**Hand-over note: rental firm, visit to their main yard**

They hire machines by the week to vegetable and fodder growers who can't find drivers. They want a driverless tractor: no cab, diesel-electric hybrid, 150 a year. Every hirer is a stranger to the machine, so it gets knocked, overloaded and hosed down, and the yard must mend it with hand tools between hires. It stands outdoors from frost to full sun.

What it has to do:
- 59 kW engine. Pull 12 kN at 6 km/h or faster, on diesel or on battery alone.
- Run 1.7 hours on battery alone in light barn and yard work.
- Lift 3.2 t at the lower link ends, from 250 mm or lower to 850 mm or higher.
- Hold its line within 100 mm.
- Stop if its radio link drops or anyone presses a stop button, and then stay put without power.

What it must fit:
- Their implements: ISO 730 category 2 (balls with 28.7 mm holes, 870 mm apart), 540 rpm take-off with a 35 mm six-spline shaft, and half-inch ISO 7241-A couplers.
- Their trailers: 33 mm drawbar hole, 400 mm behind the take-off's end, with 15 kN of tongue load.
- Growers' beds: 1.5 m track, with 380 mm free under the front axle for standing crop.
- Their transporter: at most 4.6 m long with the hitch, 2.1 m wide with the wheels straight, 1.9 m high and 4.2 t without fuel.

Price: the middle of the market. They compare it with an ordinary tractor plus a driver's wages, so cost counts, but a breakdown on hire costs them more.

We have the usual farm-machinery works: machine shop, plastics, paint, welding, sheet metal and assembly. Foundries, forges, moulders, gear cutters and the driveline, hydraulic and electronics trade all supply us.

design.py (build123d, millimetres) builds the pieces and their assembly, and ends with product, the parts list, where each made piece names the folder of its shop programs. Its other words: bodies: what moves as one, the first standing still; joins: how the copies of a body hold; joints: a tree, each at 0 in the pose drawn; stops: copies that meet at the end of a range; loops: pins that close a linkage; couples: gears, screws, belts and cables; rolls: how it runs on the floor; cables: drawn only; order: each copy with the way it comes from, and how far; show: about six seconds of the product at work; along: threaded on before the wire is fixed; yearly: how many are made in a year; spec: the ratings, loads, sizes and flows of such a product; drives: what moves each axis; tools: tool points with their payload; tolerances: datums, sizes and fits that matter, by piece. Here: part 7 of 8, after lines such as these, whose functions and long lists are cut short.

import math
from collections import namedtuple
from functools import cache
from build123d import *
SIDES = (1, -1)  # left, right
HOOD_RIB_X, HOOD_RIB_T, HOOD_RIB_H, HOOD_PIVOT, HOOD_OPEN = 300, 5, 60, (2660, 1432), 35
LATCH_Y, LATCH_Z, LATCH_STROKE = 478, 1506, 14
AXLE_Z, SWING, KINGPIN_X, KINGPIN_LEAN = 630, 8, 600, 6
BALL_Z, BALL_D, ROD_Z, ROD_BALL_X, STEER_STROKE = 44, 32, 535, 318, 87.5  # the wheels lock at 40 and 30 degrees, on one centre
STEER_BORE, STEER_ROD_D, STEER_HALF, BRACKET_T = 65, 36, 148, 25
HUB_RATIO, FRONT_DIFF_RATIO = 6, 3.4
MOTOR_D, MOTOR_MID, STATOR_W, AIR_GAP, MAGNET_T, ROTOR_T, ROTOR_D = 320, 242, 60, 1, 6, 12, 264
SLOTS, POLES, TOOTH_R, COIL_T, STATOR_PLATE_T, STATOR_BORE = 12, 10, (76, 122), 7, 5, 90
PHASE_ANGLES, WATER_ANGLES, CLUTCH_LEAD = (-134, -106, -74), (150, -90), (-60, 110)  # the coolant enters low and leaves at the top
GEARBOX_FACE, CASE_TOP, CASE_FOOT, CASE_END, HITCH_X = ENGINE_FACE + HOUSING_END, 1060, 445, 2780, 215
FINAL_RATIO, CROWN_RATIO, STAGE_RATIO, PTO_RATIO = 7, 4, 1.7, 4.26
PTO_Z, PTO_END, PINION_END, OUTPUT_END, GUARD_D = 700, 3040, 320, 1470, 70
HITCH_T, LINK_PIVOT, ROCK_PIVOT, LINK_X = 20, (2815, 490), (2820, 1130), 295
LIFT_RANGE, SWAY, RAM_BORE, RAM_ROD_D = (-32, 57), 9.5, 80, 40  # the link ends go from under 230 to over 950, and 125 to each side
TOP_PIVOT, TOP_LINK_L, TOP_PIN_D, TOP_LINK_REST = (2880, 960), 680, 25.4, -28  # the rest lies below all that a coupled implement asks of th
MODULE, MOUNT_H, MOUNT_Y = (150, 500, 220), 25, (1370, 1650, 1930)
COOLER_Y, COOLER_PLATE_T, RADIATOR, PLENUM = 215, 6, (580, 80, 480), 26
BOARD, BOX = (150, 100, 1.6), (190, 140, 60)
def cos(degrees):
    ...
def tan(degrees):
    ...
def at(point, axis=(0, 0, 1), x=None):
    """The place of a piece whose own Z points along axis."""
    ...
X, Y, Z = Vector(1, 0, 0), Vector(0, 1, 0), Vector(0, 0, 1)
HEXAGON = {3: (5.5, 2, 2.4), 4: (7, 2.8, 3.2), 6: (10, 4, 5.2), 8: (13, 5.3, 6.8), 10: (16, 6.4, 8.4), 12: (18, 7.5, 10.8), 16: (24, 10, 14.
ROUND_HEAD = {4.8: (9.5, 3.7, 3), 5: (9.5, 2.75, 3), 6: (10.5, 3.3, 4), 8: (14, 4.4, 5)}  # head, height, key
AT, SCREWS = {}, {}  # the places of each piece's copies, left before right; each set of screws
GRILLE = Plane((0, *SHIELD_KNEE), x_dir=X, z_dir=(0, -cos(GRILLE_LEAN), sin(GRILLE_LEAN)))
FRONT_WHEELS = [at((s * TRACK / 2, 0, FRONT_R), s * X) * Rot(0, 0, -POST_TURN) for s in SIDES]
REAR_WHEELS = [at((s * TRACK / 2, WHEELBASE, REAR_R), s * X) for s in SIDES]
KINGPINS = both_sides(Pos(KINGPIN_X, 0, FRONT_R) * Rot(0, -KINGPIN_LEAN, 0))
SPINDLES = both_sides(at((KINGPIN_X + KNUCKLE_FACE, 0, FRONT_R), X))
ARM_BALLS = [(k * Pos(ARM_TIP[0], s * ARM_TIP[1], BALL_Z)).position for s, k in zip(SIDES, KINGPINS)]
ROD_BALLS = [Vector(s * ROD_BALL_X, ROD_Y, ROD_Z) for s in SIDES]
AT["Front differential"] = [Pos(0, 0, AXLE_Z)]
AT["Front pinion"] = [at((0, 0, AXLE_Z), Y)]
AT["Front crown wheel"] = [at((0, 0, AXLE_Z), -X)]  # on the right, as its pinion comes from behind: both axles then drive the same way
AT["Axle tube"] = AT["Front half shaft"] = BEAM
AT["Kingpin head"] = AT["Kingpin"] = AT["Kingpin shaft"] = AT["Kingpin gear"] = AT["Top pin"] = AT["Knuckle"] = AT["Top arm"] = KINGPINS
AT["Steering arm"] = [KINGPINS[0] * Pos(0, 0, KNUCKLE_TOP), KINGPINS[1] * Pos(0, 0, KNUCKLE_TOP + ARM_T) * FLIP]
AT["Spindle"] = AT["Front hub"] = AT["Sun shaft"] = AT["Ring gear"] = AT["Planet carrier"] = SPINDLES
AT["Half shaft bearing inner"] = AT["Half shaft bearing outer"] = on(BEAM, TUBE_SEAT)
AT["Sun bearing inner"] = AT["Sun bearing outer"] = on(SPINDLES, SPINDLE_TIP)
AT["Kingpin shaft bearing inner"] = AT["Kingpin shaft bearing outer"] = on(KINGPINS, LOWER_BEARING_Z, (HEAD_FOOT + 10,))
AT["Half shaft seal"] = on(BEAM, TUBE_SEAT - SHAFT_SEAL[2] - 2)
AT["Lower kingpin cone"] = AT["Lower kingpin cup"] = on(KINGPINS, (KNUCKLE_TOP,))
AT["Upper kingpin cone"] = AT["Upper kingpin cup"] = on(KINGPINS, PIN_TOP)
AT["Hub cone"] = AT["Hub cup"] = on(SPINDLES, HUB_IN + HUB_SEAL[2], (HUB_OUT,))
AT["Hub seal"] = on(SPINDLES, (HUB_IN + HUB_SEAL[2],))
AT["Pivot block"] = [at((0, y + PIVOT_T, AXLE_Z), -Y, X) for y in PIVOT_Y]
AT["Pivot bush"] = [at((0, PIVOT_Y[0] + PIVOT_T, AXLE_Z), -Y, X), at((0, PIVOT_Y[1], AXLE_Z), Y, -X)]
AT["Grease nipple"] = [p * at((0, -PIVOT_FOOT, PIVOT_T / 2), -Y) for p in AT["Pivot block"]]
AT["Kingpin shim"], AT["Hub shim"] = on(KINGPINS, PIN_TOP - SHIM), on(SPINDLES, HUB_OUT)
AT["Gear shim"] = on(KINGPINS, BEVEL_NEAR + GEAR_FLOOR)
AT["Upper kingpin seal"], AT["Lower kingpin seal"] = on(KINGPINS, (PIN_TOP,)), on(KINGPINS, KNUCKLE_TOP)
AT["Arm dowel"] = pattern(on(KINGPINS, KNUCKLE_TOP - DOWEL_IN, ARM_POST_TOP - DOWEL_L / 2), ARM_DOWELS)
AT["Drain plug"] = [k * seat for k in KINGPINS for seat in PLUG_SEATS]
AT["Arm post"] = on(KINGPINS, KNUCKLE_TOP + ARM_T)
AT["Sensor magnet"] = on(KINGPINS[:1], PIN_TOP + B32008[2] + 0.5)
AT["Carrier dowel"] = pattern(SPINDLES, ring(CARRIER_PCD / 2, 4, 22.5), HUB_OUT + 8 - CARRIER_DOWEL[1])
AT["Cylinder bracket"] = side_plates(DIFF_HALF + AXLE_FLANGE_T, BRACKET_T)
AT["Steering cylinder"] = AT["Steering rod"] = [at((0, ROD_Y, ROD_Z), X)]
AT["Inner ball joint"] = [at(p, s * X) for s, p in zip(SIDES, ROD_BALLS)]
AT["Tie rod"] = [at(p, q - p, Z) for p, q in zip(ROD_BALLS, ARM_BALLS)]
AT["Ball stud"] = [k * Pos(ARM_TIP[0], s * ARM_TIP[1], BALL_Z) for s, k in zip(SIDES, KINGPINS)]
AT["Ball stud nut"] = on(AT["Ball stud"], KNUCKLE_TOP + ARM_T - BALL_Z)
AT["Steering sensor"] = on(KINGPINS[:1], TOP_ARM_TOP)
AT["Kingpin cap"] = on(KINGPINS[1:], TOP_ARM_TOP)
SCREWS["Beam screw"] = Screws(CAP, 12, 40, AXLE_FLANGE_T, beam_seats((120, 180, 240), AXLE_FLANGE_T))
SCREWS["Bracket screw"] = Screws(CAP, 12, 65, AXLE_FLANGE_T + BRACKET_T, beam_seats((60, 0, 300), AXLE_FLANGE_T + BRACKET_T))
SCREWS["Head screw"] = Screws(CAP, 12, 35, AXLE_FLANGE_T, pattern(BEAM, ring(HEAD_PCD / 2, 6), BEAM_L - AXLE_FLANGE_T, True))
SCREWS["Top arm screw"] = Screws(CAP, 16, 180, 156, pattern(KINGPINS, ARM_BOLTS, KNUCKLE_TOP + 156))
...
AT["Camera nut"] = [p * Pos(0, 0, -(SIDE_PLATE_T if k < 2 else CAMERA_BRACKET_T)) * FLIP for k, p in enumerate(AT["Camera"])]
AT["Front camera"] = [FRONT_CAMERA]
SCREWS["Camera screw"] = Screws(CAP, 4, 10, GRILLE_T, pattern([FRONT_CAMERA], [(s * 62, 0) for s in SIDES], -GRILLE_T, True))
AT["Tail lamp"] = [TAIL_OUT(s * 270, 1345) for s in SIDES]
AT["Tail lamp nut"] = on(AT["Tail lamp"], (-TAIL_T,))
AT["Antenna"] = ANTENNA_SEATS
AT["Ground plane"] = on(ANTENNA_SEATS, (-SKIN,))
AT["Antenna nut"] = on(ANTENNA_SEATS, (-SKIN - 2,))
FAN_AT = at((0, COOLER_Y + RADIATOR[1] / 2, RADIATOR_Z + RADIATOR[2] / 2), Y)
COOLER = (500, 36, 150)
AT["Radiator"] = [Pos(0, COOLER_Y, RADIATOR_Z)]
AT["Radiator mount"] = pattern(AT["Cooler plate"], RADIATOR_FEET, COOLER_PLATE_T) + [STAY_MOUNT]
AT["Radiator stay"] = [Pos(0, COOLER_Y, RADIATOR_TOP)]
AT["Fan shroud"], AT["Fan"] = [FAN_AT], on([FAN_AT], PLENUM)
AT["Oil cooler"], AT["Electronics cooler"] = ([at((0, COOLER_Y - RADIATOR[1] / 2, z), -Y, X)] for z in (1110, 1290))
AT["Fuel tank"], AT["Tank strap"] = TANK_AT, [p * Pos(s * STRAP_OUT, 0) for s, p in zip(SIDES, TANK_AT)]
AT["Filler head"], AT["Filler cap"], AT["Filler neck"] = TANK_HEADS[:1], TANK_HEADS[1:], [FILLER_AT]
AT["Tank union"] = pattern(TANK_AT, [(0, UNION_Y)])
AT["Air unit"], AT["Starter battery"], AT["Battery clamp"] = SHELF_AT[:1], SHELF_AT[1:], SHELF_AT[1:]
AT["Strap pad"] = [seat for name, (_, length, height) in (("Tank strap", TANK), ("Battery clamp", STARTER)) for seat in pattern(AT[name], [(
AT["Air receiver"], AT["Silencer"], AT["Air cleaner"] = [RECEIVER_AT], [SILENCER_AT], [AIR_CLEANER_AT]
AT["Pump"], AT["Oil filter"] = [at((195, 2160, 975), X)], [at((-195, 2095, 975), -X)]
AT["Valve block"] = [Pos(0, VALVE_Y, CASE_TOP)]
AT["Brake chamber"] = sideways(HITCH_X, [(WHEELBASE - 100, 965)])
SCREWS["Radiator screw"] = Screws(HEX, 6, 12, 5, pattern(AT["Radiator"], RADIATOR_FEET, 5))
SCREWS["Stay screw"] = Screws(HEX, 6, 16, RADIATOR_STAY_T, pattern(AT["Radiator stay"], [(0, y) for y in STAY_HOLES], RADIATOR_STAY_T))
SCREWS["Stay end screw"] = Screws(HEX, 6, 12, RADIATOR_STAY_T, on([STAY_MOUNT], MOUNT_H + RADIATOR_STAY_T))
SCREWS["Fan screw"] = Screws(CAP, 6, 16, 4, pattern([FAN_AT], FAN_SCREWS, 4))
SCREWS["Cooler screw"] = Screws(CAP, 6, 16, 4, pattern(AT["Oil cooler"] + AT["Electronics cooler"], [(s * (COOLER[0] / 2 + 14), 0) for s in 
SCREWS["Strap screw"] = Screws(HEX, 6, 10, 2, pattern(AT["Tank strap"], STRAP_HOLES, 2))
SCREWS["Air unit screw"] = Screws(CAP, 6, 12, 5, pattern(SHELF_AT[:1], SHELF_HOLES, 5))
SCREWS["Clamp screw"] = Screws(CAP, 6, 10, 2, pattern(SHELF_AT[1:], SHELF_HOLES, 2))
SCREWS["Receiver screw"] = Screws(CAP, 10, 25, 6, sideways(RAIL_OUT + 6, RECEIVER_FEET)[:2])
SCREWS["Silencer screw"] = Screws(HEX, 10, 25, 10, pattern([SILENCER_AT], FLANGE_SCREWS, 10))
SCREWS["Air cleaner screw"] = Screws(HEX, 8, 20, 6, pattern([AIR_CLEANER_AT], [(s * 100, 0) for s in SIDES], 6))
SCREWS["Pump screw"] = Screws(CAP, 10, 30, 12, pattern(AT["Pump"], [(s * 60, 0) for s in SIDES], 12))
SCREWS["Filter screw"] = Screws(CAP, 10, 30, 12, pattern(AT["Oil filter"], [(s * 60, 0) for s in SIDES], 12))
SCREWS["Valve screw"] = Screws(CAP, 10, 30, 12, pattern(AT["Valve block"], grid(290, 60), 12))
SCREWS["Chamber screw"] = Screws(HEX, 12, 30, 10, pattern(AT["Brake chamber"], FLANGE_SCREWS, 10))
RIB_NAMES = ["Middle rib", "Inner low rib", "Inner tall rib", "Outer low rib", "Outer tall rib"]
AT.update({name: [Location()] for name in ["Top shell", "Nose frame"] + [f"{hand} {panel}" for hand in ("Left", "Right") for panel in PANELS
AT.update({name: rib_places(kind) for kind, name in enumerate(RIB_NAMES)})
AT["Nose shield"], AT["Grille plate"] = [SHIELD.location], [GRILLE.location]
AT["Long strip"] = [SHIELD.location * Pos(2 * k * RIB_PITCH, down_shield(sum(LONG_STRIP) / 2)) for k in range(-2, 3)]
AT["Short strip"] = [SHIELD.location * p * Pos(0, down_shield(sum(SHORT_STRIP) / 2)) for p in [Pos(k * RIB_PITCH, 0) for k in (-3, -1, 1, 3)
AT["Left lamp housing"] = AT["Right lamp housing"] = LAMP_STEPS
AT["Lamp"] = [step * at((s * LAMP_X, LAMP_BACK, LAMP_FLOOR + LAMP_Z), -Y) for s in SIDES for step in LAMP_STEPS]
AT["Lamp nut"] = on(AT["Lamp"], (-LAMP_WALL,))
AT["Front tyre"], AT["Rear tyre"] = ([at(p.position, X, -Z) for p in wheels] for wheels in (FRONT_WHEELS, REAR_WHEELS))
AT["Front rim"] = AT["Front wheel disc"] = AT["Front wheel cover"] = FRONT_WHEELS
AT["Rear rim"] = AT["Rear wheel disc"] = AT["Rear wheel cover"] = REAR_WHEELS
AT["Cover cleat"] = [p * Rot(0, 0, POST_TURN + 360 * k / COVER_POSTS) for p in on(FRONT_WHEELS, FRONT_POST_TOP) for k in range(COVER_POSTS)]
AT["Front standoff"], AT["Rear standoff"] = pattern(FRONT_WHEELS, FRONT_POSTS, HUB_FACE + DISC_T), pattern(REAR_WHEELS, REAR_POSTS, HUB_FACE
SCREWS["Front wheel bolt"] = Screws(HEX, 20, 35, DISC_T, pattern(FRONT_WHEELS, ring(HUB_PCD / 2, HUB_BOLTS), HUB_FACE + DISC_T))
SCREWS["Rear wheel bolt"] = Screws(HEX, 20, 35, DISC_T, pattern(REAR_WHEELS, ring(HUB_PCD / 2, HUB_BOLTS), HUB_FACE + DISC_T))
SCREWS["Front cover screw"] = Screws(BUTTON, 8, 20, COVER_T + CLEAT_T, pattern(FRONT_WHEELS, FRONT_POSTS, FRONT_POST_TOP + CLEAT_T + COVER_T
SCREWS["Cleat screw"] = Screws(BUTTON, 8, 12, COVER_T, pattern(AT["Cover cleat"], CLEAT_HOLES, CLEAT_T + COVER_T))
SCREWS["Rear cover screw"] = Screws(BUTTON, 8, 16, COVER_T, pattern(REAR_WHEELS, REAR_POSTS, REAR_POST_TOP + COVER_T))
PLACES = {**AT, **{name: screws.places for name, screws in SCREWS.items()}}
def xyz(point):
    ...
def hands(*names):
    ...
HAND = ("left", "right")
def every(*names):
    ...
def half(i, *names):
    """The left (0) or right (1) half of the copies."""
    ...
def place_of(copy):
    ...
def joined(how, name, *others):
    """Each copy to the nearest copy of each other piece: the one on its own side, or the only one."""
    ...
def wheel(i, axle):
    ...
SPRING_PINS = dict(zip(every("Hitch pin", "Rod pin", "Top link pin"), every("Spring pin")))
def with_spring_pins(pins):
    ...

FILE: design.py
BODIES = {
    "frame": every("Rail"),
    "engine": every("Crankshaft", "Clutch drum", "Clutch screw"),
    "motor": every("Motor shaft", "Rotor disc", "Magnet", "Rotor screw", "Motor shim", "Motor bearing inner", "Resolver rotor", "Clutch hub", "Gearbox input"),
    "layshaft": every("Layshaft"),
    "propeller shaft": every("Gearbox output", "Propeller sleeve", "Propeller tube", "Front pinion"),
    "rear differential": every("Rear differential"),
    "power take-off": every("PTO shaft"),
    "fan": every("Fan"),
    "front axle": every("Front differential", "Axle tube", "Kingpin head", "Kingpin", "Top pin", "Half shaft bearing outer", "Kingpin shaft bearing outer", "Lower kingpin cone", "Upper kingpin cone",
                        "Kingpin shim", "Upper kingpin seal", "Lower kingpin seal", "Half shaft seal", "Sensor magnet", "Cylinder bracket", "Steering cylinder", "Beam screw", "Bracket screw", "Head screw"),
    "front differential": every("Front crown wheel", "Front half shaft", "Half shaft bearing inner"),
    "steering rod": every("Steering rod", "Inner ball joint"),
    "rockshaft": every("Rockshaft", "Lift arm", "Arm washer", "Arm bolt", "Rod ball", "Rod shim", "Rockshaft magnet", "Magnet screw") + with_spring_pins(every("Hitch pin") + every("Rod pin")[::3]),
    "top link": every("Top link") + with_spring_pins(every("Top link pin")),
    "hood": every("Top shell", "Hood rib", "Hood batten", "Batten screw", "Hood bow", "Antenna", "Ground plane", "Antenna nut", "Strut nut") + every("Strut bolt")[1::2] + every("Back nut")[2 * len(BACK_SPOTS):],
    "lock bolt": every("Hood lock bolt"),
}
for i, hand in enumerate(HAND):
    BODIES.update({
        f"{hand} rear wheel": wheel(i, "Rear") + half(i, "Final drive", "Half shaft", "Inner axle cone", "Outer axle cone", "Locknut", "Rear hub", "Hub washer", "Hub bolt"),
        f"{hand} knuckle": half(i, "Knuckle", "Lower kingpin cup", "Upper kingpin cup", "Steering arm", "Arm post", "Top arm", "Top arm screw", "Sensor screw", "Spindle", "Spindle screw", "Sun bearing outer",
                                "Hub cone", "Hub shim", "Ring gear", "Retainer screw", "Arm dowel", "Drain plug", "Ball stud", "Ball stud nut") + every(("Steering sensor", "Kingpin cap")[i]),
        f"{hand} kingpin shaft": half(i, "Kingpin shaft", "Kingpin gear", "Gear shim", "Kingpin gear screw", "Kingpin shaft bearing inner"),
        f"{hand} sun": half(i, "Sun shaft", "Sun bearing inner"),
        f"{hand} front wheel": wheel(i, "Front") + half(i, "Front hub", "Hub cup", "Hub seal", "Planet carrier", "Carrier dowel", "Carrier screw", "Cover cleat", "Cleat screw"),
        f"{hand} tie rod": half(i, "Tie rod"),
        f"{hand} lift cylinder": half(i, "Lift cylinder"),
        f"{hand} lift ram": half(i, "Lift ram"),
        f"{hand} lift rod": half(i, "Lift rod") + half(i, "Link ball")[:1] + with_spring_pins(half(i, "Rod pin")[2:]),
        f"{hand} pivot ball": half(i, "Pivot ball"),
        f"{hand} lower link": half(i, "Lower link", "Pivot eye", "Link eye", "Link boss", "Stabiliser end ball") + half(i, "Link ball")[1:] + with_spring_pins(half(i, "Rod pin")[1:2]),
        f"{hand} stabiliser": half(i, "Stabiliser", "Stabiliser pin"),
        f"{hand} stabiliser rod": half(i, "Stabiliser rod"),
        f"{hand} gas spring": half(i, "Gas spring"),
        f"{hand} gas spring rod": half(i, "Gas spring rod"),
    })

SEALED_NUTS = list(zip(every("Sealed nut"), ["Battery tray-1"] * len(PLACES["Bay screw"]) + ["Battery lid-1"] * len(PLACES["Plug screw"])))

BACK_NUTS = dict(zip(every("Back nut"), [f"{name}-{n}" for n in (1, 2) for name, spots in BACK_SCREWS.items() for _ in spots] + [batten for batten in every("Hood batten") for _ in BATTEN_SPOTS]))

# Every screw goes in with thread locker, and the flanges of oil-filled housings with sealant; neither is listed
JOINS = [
    # Frame, cage, nose and other weldments
    *joined("weld", "Rail", "Bolster", "Cooler plate", "Short shelf", "Tank shelf"), *([post, f"Rail-{k % 2 + 1}", "weld"] for k, post in enumerate(every("Post"))),
    *([sill, other, "weld"] for sill in every(*hands("sill")) for other in every("Cross tube", "Deck tube", "Hoop", "Tail hoop")),
    *([f"{hand.title()} {a}-1", b, "weld"] for i, hand in enumerate(HAND) for a, b in (("sill", f"Wing arm-{i + 1}"), ("sill", f"{hand.title()} wing strut-1"), ("wing strut", f"Wing pad-{i + 1}"))),
    *joined("weld", "Hinge lug", "Tail hoop"), *joined("weld", "Latch plate", "Hoop"), *joined("weld", "Strut lug", "Deck"), *joined("weld", "Fender stay", "Side plate"),
    *joined("weld", "Nose frame", "Nose shield", "Grille plate"), *joined("weld", "Nose stay", "Nose shield"),
    *joined("weld", "Battery tray", "Battery front end", "Battery rear end", "Battery bulkhead"), *joined("weld", "Battery rim", "Battery tray", "Battery front end", "Battery rear end"),
    *joined("weld", "Battery angle", "Battery tray"), *joined("weld", "Box end", "Control box"),
    *joined("weld", "Propeller sleeve", "Propeller tube"),
    *(pair for part in ("Pivot eye", "Link eye", "Link boss") for pair in joined("weld", part, "Lower link")), *joined("weld", "Top pin lug", "Top bracket", "Top link rest"),
    # Rivet nuts, gasket and pads
    *([nut, tube, "crimp"] for nut, (_, tube) in zip(every("Rivet nut"), RIVET_NUTS)), *([nut, wall, "crimp"] for nut, wall in (*SEALED_NUTS, *BACK_NUTS.items())),
    *joined("glue", "Battery gasket", "Battery rim"), *([pad, every("Tank strap", "Battery clamp")[k // 2], "glue"] for k, pad in enumerate(every("Strap pad"))),
    # Bodywork: solvent cement between plastics, elastic adhesive on the fender stays and under the shield's strips
    *([f"{hand.title()} {panel}-1", other, "glue"] for i, hand in enumerate(HAND) for panel, others in
      (("cheek", ["Cheek back"]), ("pod", ["Pod back"]), ("front fender", ["Fender back", "Fender stay"]), ("flank", ["Flank inset", *FORMERS])) for other in half(i, *others)),
    *joined("glue", "Hood batten", "Top shell"), *joined("glue", "Hood bow", "Top shell"), *joined("glue", "Long strip", "Nose shield"), *joined("glue", "Short strip", "Nose shield"),
    # Motor
    *joined("glue", "Magnet", "Rotor disc"), *joined("glue", "Coil", "Stator tooth"), *joined("glue", "Stator plate", "Stator jacket", "Stator sleeve"),
    *([tooth, plate, "glue"] for tooth in every("Stator tooth") for plate in every("Stator plate")),
    *([f"{part}-{i + 1}", f"{shield} shield-1", "press"] for part in ("Motor bearing outer", "Motor seal") for i, shield in enumerate(("Front", "Rear"))),
    *joined("press", "Motor bearing inner", "Motor shaft"),
    # Bearings, seals, bushes and pins
    *([dowel, f"{('Knuckle', 'Arm post')[k // 2 % 2]}-{k // 4 + 1}", "press"] for k, dowel in enumerate(every("Arm dowel"))), *joined("glue", "Sensor magnet", "Top pin"),
    *(pair for part, seat in (
        ("Half shaft bearing outer", "Axle tube"), ("Half shaft bearing inner", "Front half shaft"), ("Sun bearing outer", "Spindle"), ("Sun bearing inner", "Sun shaft"),
        ("Kingpin shaft bearing outer", "Kingpin"), ("Kingpin shaft bearing inner", "Kingpin shaft"), ("Kingpin", "Kingpin head"), ("Top pin", "Kingpin head"),
        ("Lower kingpin cone", "Kingpin"), ("Lower kingpin cup", "Knuckle"), ("Upper kingpin cone", "Top pin"), ("Upper kingpin cup", "Top arm"),
        ("Hub cone", "Spindle"), ("Hub cup", "Front hub"), ("Hub seal", "Front hub"), ("Pivot bush", "Pivot block"), ("Rockshaft bush", "Hitch plate"),
        ("Outer axle cone", "Half shaft"), ("Inner axle cup", "Trumpet"), ("Outer axle cup", "Trumpet"), ("Axle seal", "Trumpet"),
        ("Upper kingpin seal", "Top pin"), ("Lower kingpin seal", "Kingpin"), ("Half shaft seal", "Axle tube"), ("Carrier dowel", "Front hub"), ("Resolver rotor", "Motor shaft"),
        ("Bar pin", "Pivot bar"), ("Filler head", "Fuel tank"), ("Filler neck", "Filler head"), ("Tank union", "Fuel tank"), ("Grommet", "Box end"), ("Edge grommet", "Deck")) for pair in joined("press", part, seat)),
    *([pin, other, "press"] for other, pin in SPRING_PINS.items()), *joined("press", "Hitch dowel", "Transaxle"), ["Filler cap-1", "Fuel tank-2", "press"],
]


# ---------------------------------------------------------------- joints
def hinge(name, on, point, axis, span=None, moves=None, **more):
    return {"name": name, "type": "hinge", "on": on, "moves": moves or name, "at": xyz(point), "axis": xyz(Vector(axis).normalized()), **({"range": list(span)} if span else {}), **more}


def slider(name, on, point, axis, span, moves=None, **more):
    return {**hinge(name, on, point, axis, [round(v, 2) for v in span], moves, **more), "type": "slide"}


def ball_joint(name, on, point, axis, reach):
    return {**hinge(name, on, point, axis, (-reach, reach)), "type": "ball"}


def own_z(place):
    return Plane(place).z_dir


def geared(follows, drive, ratio, follower, driver):
    return {"follows": follows, "drive": drive, "ratio": round(ratio, 5), "between": [follower, driver], "unit": True}


def pinned(first, second, point, axis=X, **more):
    return {"between": [first, second], "at": xyz(point), "axis": xyz(axis), **more}


LOCK_ANGLE, TOP_LINK_LIFT = 41, 89 - TOP_LINK_REST

JOINTS = [
    hinge("engine", "frame", MODULE_AT, Y), hinge("motor", "frame", MOTOR_AT, Y), hinge("layshaft", "frame", AT["Layshaft"][0] * Pos(0, 0, COLLAR_Y[0]), Y),
    hinge("propeller shaft", "frame", (0, OUTPUT_END, AXLE_Z), Y),
    hinge("rear differential", "frame", AT["Rear differential"][0], X), hinge("power take-off", "frame", (0, CASE_END, PTO_Z), Y), hinge("fan", "frame", FAN_AT, Y),
    hinge("axle swing", "frame", (0, 0, AXLE_Z), Y, (-SWING, SWING), "front axle", holds_by="load"),
    hinge("front differential", "front axle", (0, 0, AXLE_Z), X),
    slider("steering", "front axle", AT["Steering rod"][0], X, (-STEER_STROKE, STEER_STROKE), "steering rod"),
    hinge("rockshaft", "frame", ROCK_AT, X, LIFT_RANGE),
    hinge("top link", "frame", TOP_AT, X, (0, TOP_LINK_LIFT), holds_by="hand"),  # the swivel of its two ball eyes is left out
    slider("hood lock", "frame", AT["Hood lock"][0], X, (-LATCH_STROKE, 0), "lock bolt"),
    hinge("hood", "frame", HOOD_AT, -X, (0, HOOD_OPEN), after={"hood lock": -LATCH_STROKE}, holds_by=["Gas spring-1", "Gas spring rod-1"]),
]
LOOPS = []
# Going forward, the engine and the motor turn clockwise seen from the front, and the take-off clockwise seen from behind (ISO 500).
# The front drive's clutch opens beyond 15 degrees of lock. The differentials let the wheels turn apart in a bend, and the clutch joins the engine to the motor: here both differentials are locked and the clutch is open
COUPLES = [
    geared("rear differential", "left rear wheel", FINAL_RATIO, "Rear differential-1", "Final drive-1"),
    geared("propeller shaft", "rear differential", CROWN_RATIO, "Gearbox output-1", "Rear differential-1"),
    geared("layshaft", "propeller shaft", -STAGE_RATIO, "Layshaft-1", "Gearbox output-1"),
    geared("motor", "layshaft", -STAGE_RATIO, "Gearbox input-1", "Layshaft-1"),
    geared("right rear wheel", "rear differential", 1 / FINAL_RATIO, "Final drive-2", "Rear differential-1"),
    geared("power take-off", "motor", -1 / PTO_RATIO, "PTO shaft-1", "Gearbox input-1"),
    geared("front differential", "propeller shaft", 1 / FRONT_DIFF_RATIO, "Front crown wheel-1", "Front pinion-1"),
]
STOPS = [
    {"joint": "axle swing", "at": -SWING, "between": ["Axle tube-1", "Rail-1"]}, {"joint": "axle swing", "at": SWING, "between": ["Axle tube-2", "Rail-2"]},
    *({"joint": "steering", "at": s * STEER_STROKE, "between": ["Steering rod-1", "Steering cylinder-1"]} for s in SIDES),
    {"joint": "top link", "at": 0, "between": ["Top link-1", "Top link rest-1"]}, {"joint": "top link", "at": TOP_LINK_LIFT, "between": ["Top link-1", "Rockshaft-1"]},
    {"joint": "hood", "at": 0, "between": ["Hood rib-1", "Hoop-1"]},
    {"joint": "hood", "at": HOOD_OPEN, "between": ["Gas spring rod-1", "Gas spring-1"]},
    *({"joint": "hood lock", "at": v, "between": ["Hood lock bolt-1", "Hood lock-1"]} for v in (-LATCH_STROKE, 0)),
]
for i, (hand, s) in enumerate(zip(HAND, SIDES)):
    n, out, gas, stabiliser = i + 1, X * (s * LINK_X), AT["Gas spring"][i], AT["Stabiliser"][i]
    JOINTS += [
        hinge(f"{hand} rear wheel", "frame", REAR_WHEELS[i], X),
        hinge(f"{hand} kingpin", "front axle", KINGPINS[i], own_z(KINGPINS[i]), (-LOCK_ANGLE, LOCK_ANGLE), f"{hand} knuckle"),
        hinge(f"{hand} kingpin shaft", "front axle", KINGPINS[i], own_z(KINGPINS[i])),
        hinge(f"{hand} sun", f"{hand} knuckle", SPINDLES[i], X), hinge(f"{hand} front wheel", f"{hand} knuckle", FRONT_WHEELS[i], X),
        ball_joint(f"{hand} tie rod", "steering rod", ROD_BALLS[i], ARM_BALLS[i] - ROD_BALLS[i], 25),
        hinge(f"{hand} lift cylinder", "frame", LINK_AT + out, X, (-10, 10)), slider(f"{hand} lift ram", f"{hand} lift cylinder", RAM_END + out, RAM_END - LINK_AT, RAM_TRAVEL),
        hinge(f"{hand} lower link", "frame", LINK_AT + out, X, (-22, 40), f"{hand} pivot ball"),  # the link's slight roll on its ball is left out
        hinge(f"{hand} sway", f"{hand} pivot ball", LINK_AT + out, Z * s, (-SWAY, SWAY), f"{hand} lower link", holds_by="load"),
        ball_joint(f"{hand} lift rod", "rockshaft", ROD_HEADS[i], ROD_FEET[i] - ROD_HEADS[i], 60), ball_joint(f"{hand} stabiliser", "frame", stabiliser, own_z(stabiliser), 40),
        slider(f"{hand} stabiliser rod", f"{hand} stabiliser", stabiliser * Pos(0, 0, SWAY_PIN_Z), own_z(stabiliser), SWAY_TRAVEL),
        hinge(f"{hand} gas spring", "frame", gas, X, (-5, 40)), slider(f"{hand} gas spring rod", f"{hand} gas spring", AT["Gas spring rod"][i], own_z(gas), (0, GAS_TRAVEL)),
    ]
    LOOPS += [pinned(f"{hand} tie rod", f"{hand} knuckle", ARM_BALLS[i], own_z(KINGPINS[i]), type="ball"), pinned(f"{hand} lift ram", "rockshaft", RAM_END + out),
              pinned(f"{hand} lift rod", f"{hand} lower link", ROD_FEET[i], own_z(FORK_PINS[i]), type="ball"), pinned(f"{hand} stabiliser rod", f"{hand} lower link", AT["Stabiliser end ball"][i], type="ball"),
              pinned(f"{hand} gas spring rod", "hood", AT["Gas spring rod"][i])]
    STOPS += [{"joint": f"{hand} sway", "at": v, "between": [f"Stabiliser rod-{n}", f"Stabiliser pin-{n}"]} for v in (-SWAY, SWAY)]
    COUPLES += [geared(f"{hand} kingpin shaft", "front differential", -s, f"Kingpin shaft-{n}", f"Front half shaft-{n}"), geared(f"{hand} sun", f"{hand} kingpin shaft", -s, f"Sun shaft-{n}", f"Kingpin gear-{n}"),
                geared(f"{hand} front wheel", f"{hand} sun", 1 / HUB_RATIO, f"Planet carrier-{n}", f"Sun shaft-{n}")]

# The motor gives 200 N m, 290 at its peak, and turns all four wheels and the take-off; with the clutch shut the engine adds its own.
# Torque and speed are those of the ploughing range, 7.3 km/h at 2300 rpm, where the take-off makes 540. The ranges for 3.5, 5, 13 and 30 km/h aren't drawn
# The wheels' brake is the transaxle's, sprung on; that of steering and hitch is their shut valves, simplified. The steering section's relief valve is set to 100 bar
MOTOR, MOTOR_NM, MOTOR_PEAK_NM, ENGINE_NM, TOP_RPM, OIL_BAR, STEER_BAR = ["Stator jacket-1", "Rotor disc-1"], 200, 290, 290, 2300, 190, 100
WHEEL_RATIO, MESH_LOSS = FINAL_RATIO * CROWN_RATIO * STAGE_RATIO ** 2, 0.9
STEER_N = round(STEER_BAR / 10 * math.pi / 4 * (STEER_BORE ** 2 - STEER_ROD_D ** 2), -2)
LIFT_NM = round(2 * OIL_BAR / 10 * math.pi / 4 * RAM_BORE ** 2 * (RAM_END - ROCK_AT).cross((RAM_END - LINK_AT).normalized()).length / 1000, -2)
DRIVES = [
    {"joint": "left rear wheel", "by": MOTOR, "rated": round(MOTOR_NM * WHEEL_RATIO * MESH_LOSS), "peak": round(MOTOR_PEAK_NM * WHEEL_RATIO * MESH_LOSS), "speed": round(6 * TOP_RPM / WHEEL_RATIO), "brake": True},
    {"joint": "engine", "by": ["Engine-1", "Crankshaft-1"], "rated": 245, "peak": ENGINE_NM, "speed": 6 * TOP_RPM},
    {"joint": "steering", "by": ["Steering cylinder-1", "Steering rod-1"], "rated": STEER_N, "peak": STEER_N, "speed": 50, "brake": True},
    {"joint": "rockshaft", "by": ["Lift cylinder-1", "Lift ram-1"], "rated": LIFT_NM, "peak": LIFT_NM, "speed": 30, "brake": True},
    {"joint": "fan", "by": ["Fan shroud-1", "Fan-1"], "rated": 7, "peak": 9, "speed": 21600},
    {"joint": "hood lock", "by": ["Hood lock-1", "Hood lock bolt-1"], "rated": 20, "peak": 30, "speed": 100},
]

# ---------------------------------------------------------------- order of assembly
def put(copies, way=None, travel=0):
    return [{"put": copies, **({"from": xyz(Vector(way).normalized()), "travel": travel} if travel else {})}]


def axially(copies, travel):
    """Each comes from the side its own Z points to, or from the opposite side if travel is negative; those that lie parallel share a step."""
    ways = {}
    for copy in copies:
        ways.setdefault(tuple(xyz(own_z(place_of(copy)) * math.copysign(1, travel))), []).append(copy)
    return [step for way, some in ways.items() for step in put(some, way, abs(travel))]


def screw(*names, side=None):
    return [step for name in names for step in axially(every(name) if side is None else half(side, name), SCREWS[name].length + 2)]


def singly(steps):
    """One at a time, where a whole ring of screws couldn't be brought up together."""
    return [{**step, "put": [copy]} for step in steps for copy in step["put"]]


def group(name, steps, way=None, travel=0, **more):
    """Built aside, then put in as one."""
    return [{"group": name, "steps": [step for some in steps for step in some]}, {**put([f"@{name}"], way, travel)[0], **more}]


def fitted(names, travel, screws=()):
    return axially(every(*names), travel) + screw(*screws)


def kingpin_end(i):
    mine, up, out = lambda *names: half(i, *names), own_z(KINGPINS[i]), X * SIDES[i]
    bearings = list(zip(mine("Kingpin shaft bearing inner"), mine("Kingpin shaft bearing outer")))
    return group(f"{HAND[i]} kingpin end", [
        put(mine("Kingpin head")),
        group(f"{HAND[i]} kingpin", [
            put(mine("Kingpin")), group(f"{HAND[i]} upright shaft", [put(mine("Kingpin shaft")), put(list(bearings[1]), -up, 70)], up, 70),
            put(list(bearings[0]), -up, 30), put(mine("Lower kingpin seal"), -up, 60),
            put(mine("Lower kingpin cone"), -up, 60), put(mine("Gear shim"), -up, 10), put(mine("Kingpin gear"), -up, 30), screw("Kingpin gear screw", side=i)], -up, 50),
        put(mine("Top pin"), up, 30), put(mine("Upper kingpin seal", "Kingpin shim"), up, 40),
        group(f"{HAND[i]} knuckle", [put(mine("Knuckle")), put(mine("Lower kingpin cup"), up, 30), put(mine("Arm dowel")[:2], up, 20), axially(mine("Drain plug"), 12)], -up, 70),
        group(f"{HAND[i]} spindle", [put(mine("Spindle")), put(mine("Sun bearing inner", "Sun bearing outer"), -out, 24), put(mine("Sun shaft"), -out, 215)], out, 90),
        screw("Spindle screw", side=i)], out, 90)


def front_hub(i):
    mine, out = lambda *names: half(i, *names), X * SIDES[i]
    inner, outer = (list(pair) for pair in zip(mine("Hub cone"), mine("Hub cup")))
    return [*group(f"{HAND[i]} hub", [put(mine("Front hub")), put(inner, -out, 40), put(mine("Hub seal"), -out, 15), put(outer, out, 30), put(mine("Carrier dowel"), out, 20)], out, 125),
            *put(mine("Hub shim"), out, 15), *put(mine("Ring gear"), out, 60), *screw("Retainer screw", side=i), *put(mine("Planet carrier"), out, 60), *screw("Carrier screw", side=i)]

def axle_arm(i):
    mine, out = lambda *names: half(i, *names), X * SIDES[i]
    shaft = group(f"{HAND[i]} front half shaft", [put(mine("Front half shaft")), put(mine("Half shaft bearing inner", "Half shaft bearing outer"), -out, 520)], out, 520)
    return [*group(f"{HAND[i]} axle tube", [put(mine("Axle tube")), put(mine("Half shaft seal"), out, 32), shaft], out, 110),
            *screw("Beam screw", side=i), *kingpin_end(i), *singly(screw("Head screw", side=i))]


def steering_side(i):
    mine, up = lambda *names: half(i, *names), own_z(KINGPINS[i])
    return [*put(mine("Inner ball joint", "Tie rod", "Ball stud"), X * SIDES[i], 35), *put(mine("Steering arm"), up, 150), *put(mine("Ball stud nut"), up, 30),
            *put(mine("Arm post"), up, 150), *put(mine("Arm dowel")[2:], up, 35),
            *put(mine("Upper kingpin cone"), up, 35), *put(every("Sensor magnet"), up, 8) * (i == 0),
            *group(f"{HAND[i]} top arm", [put(mine("Top arm")), put(mine("Upper kingpin cup"), -up, 45)], up, 150), *screw("Top arm screw", side=i),
            *put(every(("Steering sensor", "Kingpin cap")[i]), up, 10), *screw("Sensor screw", side=i), *front_hub(i)]


def rotor_end(i):
    mine, out = lambda *names: half(i, *names), own_z(MOTOR_ENDS[i])
    return [*group(("front rotor", "rear rotor")[i], [put(mine("Rotor disc")), put(mine("Magnet"), -out, 10)], out, 145), *screw("Rotor screw", side=i),
            *put(mine("Motor shim"), out, 112), *put(mine("Motor bearing inner", "Motor bearing outer"), out, 110), *put(every(("Front shield", "Rear shield")[i]), out, 145), *put(mine("Motor seal"), out, 90)]


def rear_arm(i):
    mine, out = lambda *names: half(i, *names), X * SIDES[i]
    return [*group(f"{HAND[i]} trumpet", [
        put(mine("Trumpet")), put(mine("Outer axle cone", "Outer axle cup"), out, 45), put(mine("Axle seal"), out, 15), put(mine("Half shaft"), out, 540),
        put(mine("Inner axle cone", "Inner axle cup"), -out, 105), put(mine("Locknut"), -out, 80)], out, 90),
        *screw("Trumpet bolt", side=i), *put(mine("Rear hub"), out, 85), *put(mine("Hub washer"), out, 10), *screw("Hub bolt", side=i)]


def pinned_in(pins):
    return singly(axially(pins, 110)) + singly(axially([SPRING_PINS[pin] for pin in pins], 45))


def hitch_side(i):
    mine, out = lambda *names: half(i, *names), X * SIDES[i]
    bosses, (arm_pin, stabiliser_pin, fork_pin) = mine("Link boss"), mine("Rod pin")
    eyes = [list(pair) for pair in zip(mine("Pivot eye", "Link eye"), mine("Pivot ball", "Link ball"))]
    return [*put(mine("Inner spacer"), out, 300), *group(f"{HAND[i]} linkage", [
        put(mine("Lower link")), *(put(eye, out, 30) for eye in eyes), put(bosses[:1], out, 10), put(bosses[1:], -out, 10), put(mine("Lift cylinder", "Lift ram"), RAM_END - LINK_AT, 130),
        put(mine("Lift rod", "Rod ball"), ROD_HEADS[i] - ROD_FEET[i], 120), put(mine("Lift arm"), Z, 90), put(mine("Rod shim"), Z, 70), pinned_in([*mine("Hitch pin"), arm_pin, fork_pin])], out, 285),
        *put(mine("Arm washer"), out, 10), *screw("Arm bolt", side=i), *put(mine("Outer spacer"), out, 195),
        *put(mine("Stabiliser", "Stabiliser rod", "Stabiliser pin", "Stabiliser ball", "Stabiliser end ball"), out, 85), *pinned_in([stabiliser_pin]), *put(mine("Bar pin"), Z, 80)]


def with_nuts(copy):
    return put([copy]) + axially([nut for nut, host in BACK_NUTS.items() if host == copy], 12)


def body_side(i):
    mine, out, own = lambda *names: half(i, *names), X * SIDES[i], lambda name: [f"{HAND[i].title()} {name}-1"]
    controls = [axially(["Stop button-5", "Hood release-1"], 36), axially(["Stop button nut-5", "Hood release nut-1"], 32)] * (i == 0)
    backed = lambda back, panel, way=out, travel=60: group(f"{HAND[i]} {back.lower()}", [with_nuts(*mine(back)), panel], way, travel)
    return [*group(f"{HAND[i]} side", [
        put(mine("Side plate")), put(mine("Fender stay"), out, 10), backed("Pod back", put(own("pod"), out, 20)),
        backed("Cheek back", group(f"{HAND[i]} cheek", [put(own("cheek")), *controls], out, 20)),
        backed("Fender back", put(own("front fender"), out, 20), own_z(AT["Fender stay"][2 * i]), 380), screw("Back screw", side=i),
        axially([f"Camera-{i + 1}"], 20), axially([f"Camera nut-{i + 1}"], 18)], out, 60), *singly(axially(mine("Side screw"), 20)),
        *group(f"{HAND[i]} flank", [put(own("flank")), put(mine("Flank inset"), -out, 10), put(mine(*FORMERS), -out, 20)], path=[[0, 0, 330], xyz(out * 200)]), {"put": mine("Former screw"), "path": [[0, -18, 0], xyz(out * -45)]},
        *group(f"{HAND[i]} rear fender", [put(own("rear fender")), axially([f"Stop button-{i + 1}"], 36), axially([f"Stop button nut-{i + 1}"], 32)], Z, 60),
        *axially(mine("Wing washer"), 10), *screw("Wing screw", side=i)]


def wheel_on(i, axle):
    mine, out = lambda *names: half(i, *(f"{axle} {name}" for name in names)), X * SIDES[i]
    cover = put(mine("wheel cover"), out, 70)
    if axle == "Front":
        cover = group(f"{HAND[i]} front cover", [put(mine("wheel cover")), put(half(i, "Cover cleat"), -out, 45), screw("Cleat screw", side=i)], out, 70)
    return [*put(mine("tyre", "rim", "wheel disc"), out, 400), *screw(f"{axle} wheel bolt", side=i), *put(mine("standoff"), out, 14), *cover, *screw(f"{axle} cover screw", side=i)]


def both(steps):
    return steps(0) + steps(1)


ORDER = [
    *put(["Rail-1"]), *put(every("Bolster"), -X, 20), *put(["Rail-2"], -X, 20), *put(every("Cooler plate"), Z, 20),
    *both(lambda i: put(every("Post")[i::2] + half(i, "Short shelf", "Tank shelf"), X * SIDES[i], 20)),
    *put(every("Front weight"), -Y, 490), *screw("Weight bolt"),
    *group("driveline", [
        put(every("Transaxle", "Gearbox input", "Layshaft", "Gearbox output", "Rear differential", "Final drive", "PTO shaft")), both(rear_arm), fitted(["Speed sensor"], 45),
        group("power unit", [
            put(every("Engine", "Crankshaft")), put(every("Clutch drum", "Clutch hub"), Y, 40), screw("Clutch screw"),
            group("hybrid module", [
                put(every("Hybrid housing")), put(every("Adapter ring"), -Y, 10), screw("Adapter screw"),
                group("motor", [
                    put(every("Motor shaft")), rotor_end(0),
                    group("stator", [put(every("Stator jacket")), fitted(["Phase socket"], 25), put(["Stator plate-1"], -Y, 10),
                                     put(every("Stator tooth"), Y, 65), put(every("Coil", "Stator sleeve"), Y, 60), put(["Stator plate-2"], Y, 10)], Y, 205),
                    rotor_end(1), screw("Tie screw"), put(every("Resolver", "Resolver rotor"), Y, 85), screw("Resolver screw"), fitted(["Clutch coil"], 85, ["Coil screw"])], Y, 320),
                screw("Motor screw"), fitted(["Phase terminal", "Coolant nipple", "Coolant elbow"], 45)], Y, 130),
            singly(screw("Flywheel housing screw"))], -Y, 100),
        singly(screw("Gearbox screw"))], Z, 500),
    *screw("Engine bolt", "Rail bolt"),
    *group("propeller shaft", [put(every("Propeller tube")), axially(every("Propeller sleeve"), -20)], -Y, 55), *put(every("Propeller guard"), -Y, 1280),
    *group("front axle", [
        put(every("Front differential", "Front pinion", "Front crown wheel")), both(axle_arm),
        put(["Cylinder bracket-1"], Y, 130), screw("Bracket screw", side=0), put(every("Steering cylinder", "Steering rod"), -X, 140),
        [{"put": ["Cylinder bracket-2"], "path": [[-145, 0, 0], [0, 130, 0]]}], singly(screw("Bracket screw", side=1)), both(steering_side),
        group("front pivot", [put(["Pivot block-1"]), put(["Pivot bush-1"], Y, 45)], -Y, 45), group("rear pivot", [put(["Pivot block-2"]), put(["Pivot bush-2"], -Y, 45)], Y, 115)], -Y, 500),
    *screw("Pivot bolt", "Guard set bolt"), *singly(fitted(["Top weight"], 20)), *screw("Top weight bolt"),
    *fitted(["Hitch dowel"], 22),
    *both(lambda i: group(f"{HAND[i]} hitch plate", [put(half(i, "Hitch plate")), put(half(i, "Rockshaft bush"), X * SIDES[i], 25)] + [fitted(["Rockshaft sensor"], 10, ["Hitch sensor screw"])] * (i == 0), X * SIDES[i], 30)),
    *screw("Hitch bolt"), *singly(fitted(["Grease nipple"], 8)), *put(every("Rockshaft magnet"), -X, 25), *put(every("Rockshaft"), X, 600), *screw("Magnet screw"),
    *put(every("Pivot bar"), X, 780), *both(hitch_side),
    *put(every("Drawbar"), -Z, 20), *screw("Drawbar bolt"), *put(every("PTO guard"), Y, 200), *screw("Guard screw"),
    *group("top link bracket", [put(every("Top bracket")), put(every("Top pin lug"), Y, 10), put(every("Top link rest"), X, 95)], Y, 20), *screw("Top bracket bolt"),
    *put(every("Top link"), Y + Z, 120), *pinned_in(every("Top link pin")),
    *singly(fitted(["Oil filter", "Pump", "Brake chamber"], 10)), *singly(fitted(["Air receiver", "Air cleaner", "Air unit", "Starter battery", "Fuel tank"], 45)),
    *screw("Pump screw", "Filter screw", "Chamber screw", "Air unit screw"), *singly(screw("Receiver screw", "Air cleaner screw")),
    *(step for k, strap in enumerate(every("Tank strap", "Battery clamp")) for step in group(f"strap {k + 1}", [put([strap]), put(every("Strap pad")[2 * k:2 * k + 2], -Z, 15)], Z, 465)),
    *screw("Clamp screw", "Strap screw"), *fitted(["Filler cap"], 445), *fitted(["Tank union"], -20), *fitted(["Radiator mount"], 12),
    *group("cooling pack", [put(every("Radiator")), put(every("Fan shroud", "Fan"), Y, 30), screw("Fan screw"), fitted(["Oil cooler", "Electronics cooler"], 10, ["Cooler screw"])], Z, 20), *singly(screw("Radiator screw")),
    *fitted(["Radiator stay"], 10, ["Stay screw", "Stay end screw"]),
    *group("cage", [
        put(every("Left sill")), put(every("Cross tube", "Deck tube"), -X, 10), put(every("Right sill"), -X, 10), put(every("Hoop", "Tail hoop", "Wing arm", *hands("wing strut")), Z, 10),
        fitted(["Wing pad"], 10), put(every("Hinge lug"), Y, 10), put(every("Latch plate"), -Y, 10), singly(fitted(["Rivet nut"], 12))], Z, 400),
    *fitted(["Post bolt"], 45), {"put": every("Cage bolt"), "path": [[0, 0, 54], [0, -60, 0]]}, *fitted(["Silencer"], 15, ["Silencer screw"]), *fitted(["Filler head", "Battery mount"], 30),
    *group("battery", [
        put(every("Battery tray")), put(every("Battery front end"), -Y, 10), put(every("Battery rear end"), Y, 10), put(every("Battery bulkhead"), Z, 255), fitted(["Battery rim"], 10),
        both(lambda i: put(half(i, "Battery angle"), X * SIDES[i], 10)), put(every("Sealed nut")[:-2], Z, 15), fitted(["Battery gland", "Coolant union"], 26), axially(every("Gland nut")[:-1], 24),
        fitted(["Battery module"], 260), fitted(["Bonded seal"], 5, ["Module screw"]), fitted(["Busbar"], 30, ["Pole screw"]),
        fitted(["Contactor", "Main fuse", "Cell monitor"], 260, ["Bay screw"]), fitted(["Battery gasket"], 10),
        group("battery lid", [put(every("Battery lid")), fitted(["Vent valve"], 12), axially(every("Gland nut")[-1:], 10)], Z, 15),
        fitted(["Lid screw"], 18), put(every("Sealed nut")[-2:], Z, 15), fitted(["Service plug"], 16, ["Plug screw"])], Z, 400),
    *screw("Mount screw"),
    *group("deck", [
        put(every("Deck")), put(every("Strut lug"), Z, 10), fitted(["Edge grommet"], 10), fitted(["Inverter", "Converter", "Computer", "Fuse box"], 10, ["Unit screw"]), fitted(["Board standoff"], 8), fitted(["Control board"], 10, ["Board screw"]),
        group("control box", [put(every("Control box")), fitted(["Box end"], 10), fitted(["Grommet"], 8)], Z, 20), screw("Box screw")], path=[[0, 0, 45], [0, 700, 0]]),
    {"put": every("Deck screw"), "path": [[0, 0, 18], [0, 40, 0]]},
    *group("tail panel", [
        put(every("Tail panel")), fitted(["Navigation receiver", "Safety relay"], 10, ["Tail unit screw"]), axially(every("Stop button")[2:4] + every("Tail lamp"), 36),
        axially(every("Stop button nut")[2:4] + every("Tail lamp nut"), 32)], Y, 75),
    *screw("Tail screw"), *fitted(["Valve block"], 300, ["Valve screw"]),
    *group("rear camera", [put(every("Camera bracket")), axially(["Camera-3"], 20), axially(["Camera nut-3"], 18)], Y, 10), *screw("Camera bracket screw"), *both(body_side), *fitted(["Filler neck"], 240),
    *put(every("Hood lock", "Hood lock bolt"), -Y, 20), *screw("Lock screw"),
    *group("hood", [
        put(every("Top shell")),
        both(lambda i: group(f"{HAND[i]} hood rib", [with_nuts(*half(i, "Hood batten")), put(half(i, "Hood rib"), X * SIDES[i], 10), screw("Batten screw", side=i)], -Z, 60)),
        put(every("Hood bow"), -Z, 60), fitted(["Antenna"], 26), fitted(["Ground plane"], 22), fitted(["Antenna nut"], 20),
        both(lambda i: put(half(i, "Gas spring", "Gas spring rod"), -Z, 60)), axially(every("Strut bolt")[1::2], 43), fitted(["Strut nut"], 8)], Z, 500, aside={"Hood lock bolt-1": [-LATCH_STROKE, 0, 0]}),
    *fitted(["Hinge bolt"], 21), *fitted(["Hinge nut"], 9), *axially(every("Strut bolt")[::2], 43),
    *group("nose", [
        put(every("Nose frame")), put(every("Nose shield"), -Y, 40), put(every("Grille plate"), GRILLE.z_dir, 30), put(every("Nose stay"), Y, 10),
        fitted(["Long strip", "Short strip"], 10), put(every(*RIB_NAMES), -Y, 60), screw("Rib screw"),
        *(put([f"{name}-{k}" for name in hands("lamp housing")], -Y, 200) for k in (1, 2)), screw("Housing screw"), fitted(["Lamp"], 150), fitted(["Lamp nut"], 16),
        fitted(["Front camera"], 10, ["Camera screw"])], -Y, 300),
    *screw("Nose bolt"), *both(lambda i: wheel_on(i, "Rear") + wheel_on(i, "Front")),
]

# ---------------------------------------------------------------- cables and hoses
# They are tied to the cage and the rails every 300; the ties aren't drawn
def socket(name, k, copy=0):
    return AT[name][copy] * sockets(name)[k]


def port(name, point, way, copy=0):
    """A terminal or hose port on a unit, in the unit's own frame."""
    return AT[name][copy] * at(point, way)


def module_pole(k, s):
    return port("Battery module", (s * POLE[0], POLE[1], MODULE[2] + POLE_H / 2), Y, k) * Pos(0, 0, 9)


def module_stub(k, s):
    return port("Battery module", (s * POLE[0], MODULE[1] / 2 + STUB_L, STUB_Z), Y, k)


def module_plug(k, s):
    """Each module's cell taps and thermistors are read by its own board, and the boards are chained to the management unit."""
    return port("Battery module", (s * 15, MODULE[1] / 2, 175), Y, k)


def jumper(d, finish, start, end):
    """A half turn between two ports that look the same way."""
    return cable(d, finish, start, [p.position + own_z(p) * (3.1 * d + 2) for p in (start, end)], end)


def phase_plug(k):
    return port("Phase terminal", (26, 0, TERMINAL_R - MOTOR_D / 2), X, k)


def header(k):
    """Connector J1 to J10 of the control board, the first five in front."""
    return AT["Control board"][0] * Pos(BOX_PORTS[k % 5][0], HEADER_Y * (-1 if k < 5 else 1), BOARD[2])


def cable(d, finish, start, corners, end, bodies=("frame", "frame"), turn=None):
    """It leaves and arrives along the Z of its two ports and bends at 3.1 diameters; from corner number turn on, it goes with the second body."""
    on_axis = lambda place, point: place.position + own_z(place) * (Vector(point) - place.position).dot(own_z(place))
    points = [Vector(p) for p in corners]
    if points:
        points[0], points[-1] = on_axis(start, points[0]), on_axis(end, points[-1])
    points, through = [start.position, *points, end.position], []
    for k, b in enumerate(points):
        come, go = (b - points[k - 1] if k else points[1] - b).normalized(), (points[k + 1] - b if k + 1 < len(points) else b - points[k - 1]).normalized()
        reach, body = 3.1 * d * tan(come.get_angle(go) / 2), bodies[k > (len(corners) if turn is None else turn)]
        through += [[body, xyz(b - come * reach), xyz(come)]] + [[body, xyz(b + go * reach), xyz(go)]] * (reach > 0.5)
    return {"d": d, "finish": finish, "through": through}


def winding(start, end, z):
    """A link of the stator's winding, which runs round inside the jacket from one angle to another and ends on a coil's outer face."""
    steps, through = math.ceil(abs(end - start) / 10), []
    for k in range(steps + 1):
        angle, pitch = start + (end - start) * k / steps, 360 / SLOTS
        r = LINK_R if 0 < k < steps else min(LINK_R, (COIL_FACE + 2.6) / cos((angle + pitch / 2) % pitch - pitch / 2))
        place = MOTOR_AT * Rot(0, 0, angle) * at((r, 0, z), Y * (end - start))
        through.append(["frame", xyz(place), xyz(own_z(place))])
    return {"d": 5, "finish": "copper", "through": through}


COIL_FACE, LINK_R = TOOTH_R[1] + COIL_T, 134.5

# Traction rail: 350 V from four lithium modules in series by 90 mm2 busbars, 250 A fuse, service plug and two contactors, wired in plain 35 mm2; 200 A at most.
#   Inverter: two screened 35 mm2 cables in, each with a loop for the pack's movement, three such phases to the motor, one lead to its resolver and thermistors.
#   Converter: 6 mm2 from the inverter's fused outlet, and on from its own to the fan (9 A), whose speed the engine's controller sets. The engine charges the modules through the motor.
#   The rail floats, watched by the insulation monitor; a strap bonds the battery's case, which stands on rubber, to the deck.
# Control rail: 12 V, 150 A from the converter and the starter battery, through the fuse box. It feeds the clutch coil (5 A), compressor (25 A), coolant pump (6 A), lamps (7 A),
#   computer (5 A, with the cameras and the receiver on its own leads) and the control board (8 A), which switches the relays of the clutch and the hood lock.
# Control board: J1 supply and the two relays, J2 computer, J3 inverter, J4 battery management (contactor coils), J5 engine (with the fan and the fuel level), J6 transaxle (ranges, PTO, both speed sensors),
#   J7 kingpin sensor, J8 brake valve, J9 safety relay, J10 valve block (steering, hitch, rockshaft sensor).
# Cooling oil: cooler, battery modules, inverter, stator, and back. Fuel: drawn from the right tank and returned to the left one; a hose joins their floors.
# Stop circuit: five buttons in one two-channel loop to the safety relay. Its contact feeds the SAFE core of every lead, which enables the inverter, the contactor coils,
#   the fuel and the valves, and supplies the brake valve: when it opens they drop out, and the spring brakes apply.
HV, RED, LEAD, EARTH, HOSE, AIR = "orange rubber", "red rubber", "black rubber", "green rubber", "#2a2a2a rubber", "blue plastic"
COOLER_PORT_Y, FAN_LEAD_Y = COOLER_Y - RADIATOR[1] / 2 - COOLER[1] / 2, FAN_AT.position.Y + PLENUM + 68
CABLES = [
    # Traction rail
    cable(10, HV, module_pole(0, -1), [(-282, 1850, 1370), (-221, 1905, 1340)], socket("Contactor", 1)),
    cable(10, HV, module_pole(3, 1), [(282, 1850, 1370), (250, 1905, 1350), (54, 1905, 1350)], socket("Service plug", 0)),
    cable(10, HV, socket("Service plug", 1), [(26, 1905, 1310), (65, 1905, 1250)], socket("Main fuse", 1)),
    cable(10, HV, socket("Main fuse", 0), [(15, 1905, 1305), (-68, 1905, 1305)], socket("Contactor", 2, 1)),
    cable(14, HV, socket("Contactor", 0), [(-205, 2060, 1225), (-205, 2060, 1400), (-175, 2180, 1400)], socket("Inverter", 7)),
    cable(14, HV, socket("Contactor", 0, 1), [(-85, 2060, 1225), (-85, 2060, 1400), (-115, 2180, 1400)], socket("Inverter", 8)),
    cable(14, HV, socket("Inverter", 1), [(-205, 2350, 1225), (-205, 2350, 1080), (-205, 2220, 1080), (-154, 2100, 1080), (-154, 1540, 1080), (-154, 1480, 1060)], phase_plug(0)),
    cable(14, HV, socket("Inverter", 2), [(-165, 2350, 1225), (-165, 2350, 1113), (-165, 2250, 1113), (-61, 2140, 1113)], phase_plug(1)),
    cable(14, HV, socket("Inverter", 3), [(-125, 2350, 1225), (-125, 2350, 1113), (61, 2350, 1113)], phase_plug(2)),
    cable(8, HV, socket("Inverter", 5), [(-45, 2325, 1225), (65, 2325, 1225)], socket("Converter", 0)),
    cable(8, HV, socket("Converter", 3), [(145, 2180, 1435), (145, FAN_LEAD_Y, 1435), (145, FAN_LEAD_Y, 1171)], port("Fan shroud", (70, 0, PLENUM + 68), X)),

    cable(6, EARTH, SCREWS["Mount screw"].places[-1] * Pos(0, 0, HEXAGON[6][1]), [(-390, 1930, 1230), (-350, 1990, 1230), (-350, 2060, 1230)], SCREWS["Deck screw"].places[1] * Pos(0, 0, ROUND_HEAD[6][1])),
    # Stator: from each terminal through two neighbouring coils and the pair opposite, to the star point
    *(winding(360 + start, end, 0) for start, end in zip(PHASE_ANGLES, (238, 266, 326))),
    *(winding(a + 4, a + 26, 18) for a in range(30, 360, 60)), *(winding(a + 4, a + 146, z) for a, z in ((60, -18), (300, -9), (0, 9))), winding(34, 116, 0), winding(124, 176, 0),
    # Coolant, oil, air and fuel
    cable(38, HOSE, port("Radiator", (270, 65, 390), Y), [(270, 440, 1321)], WATER_PORTS[0]),
    cable(38, HOSE, port("Radiator", (-270, 65, 90), Y), [(-270, 470, 1021)], WATER_PORTS[1]),
    cable(50, HOSE, port("Air cleaner", (170, -70, 120), -Y), [], port("Engine", (170, 930, 1270), Y)),
    cable(14, HOSE, port("Electronics cooler", (-270, -50, 18), -X), [(-360, COOLER_PORT_Y, 1240), (-360, COOLER_PORT_Y, 1378), (-360, 2130, 1378), (-282, 2130, 1278)], port("Coolant union", (0, 0, 24), Z, 1)),
    *(cable(12, HOSE, port("Coolant union", (0, 0, -24), -Z, k), [], module_stub(module, s)) for k, module, s in ((0, 3, 1), (1, 0, -1))),
    *(jumper(10, HOSE, module_stub(k, 1), module_stub(k + 1, -1)) for k in range(3)),
    cable(14, HOSE, port("Coolant union", (0, 0, 24), Z), [(282, 2120, 1278), (282, 2120, 1400), (-55, 2180, 1400)], socket("Inverter", 9)),
    cable(14, HOSE, socket("Inverter", 6), [(-235, 2180, 1360), (-235, 2030, 1360), (-222, 2030, 1028), (-222, 1510, 1028), (-222, 1510, 772), (-222, 1372, 772)], port("Coolant nipple", (0, 0, 44), Z)),
    cable(14, HOSE, port("Coolant elbow", (-ELBOW_L, 0, ELBOW_Z), -X),
          [(0, 1280, 1104), (222, 1280, 1104), (222, 1190, 1028), (222, 1050, 1028), (350, 1050, 1028), (350, 1050, 1140), (350, COOLER_PORT_Y, 1140), (350, COOLER_PORT_Y, 1240)],
          port("Electronics cooler", (270, -50, 18), X)),
    cable(20, HOSE, port("Pump", (0, 55, 70), Y), [(265, 2160, 1110), (265, 2678, 1110), (170, 2678, 1110), (140, 2678, 1100)], port("Valve block", (111, -22, 40), X)),
    cable(20, HOSE, port("Valve block", (-111, -22, 40), -X),
          [(-240, 2678, 1100), (-240, 2550, 1100), (-240, 2550, 920), (-240, 615, 920), (-335, 495, 1060), (-335, COOLER_PORT_Y, 1060)],
          port("Oil cooler", (-270, -50, 18), -X)),
    cable(20, HOSE, port("Oil cooler", (270, -50, 18), X),
          [(360, COOLER_PORT_Y, 1060), (360, COOLER_PORT_Y, 1185), (360, 1210, 1185), (0, 1210, 1185), (-75, 1210, 1110), (-170, 1210, 1110), (-170, 2095, 1110), (-295, 2095, 1110)],
          port("Oil filter", (0, -44, 100), -Y)),
    cable(12, HOSE, port("Valve block", (111, 22, 40), X),
          [(190, 2722, 1100), (190, 2722, 1210), (295, 2722, 1210), (295, 2722, 1140), (295, 2750, 1090), (295, 2756, 744)],
          port("Lift cylinder", RAM_PORT, -Y), ("frame", "left lift cylinder")),
    cable(12, HOSE, port("Valve block", (-111, 22, 40), -X),
          [(-190, 2722, 1100), (-190, 2722, 1210), (-295, 2722, 1210), (-295, 2722, 1140), (-295, 2750, 1090), (-295, 2756, 744)],
          port("Lift cylinder", RAM_PORT, -Y, 1), ("frame", "right lift cylinder")),
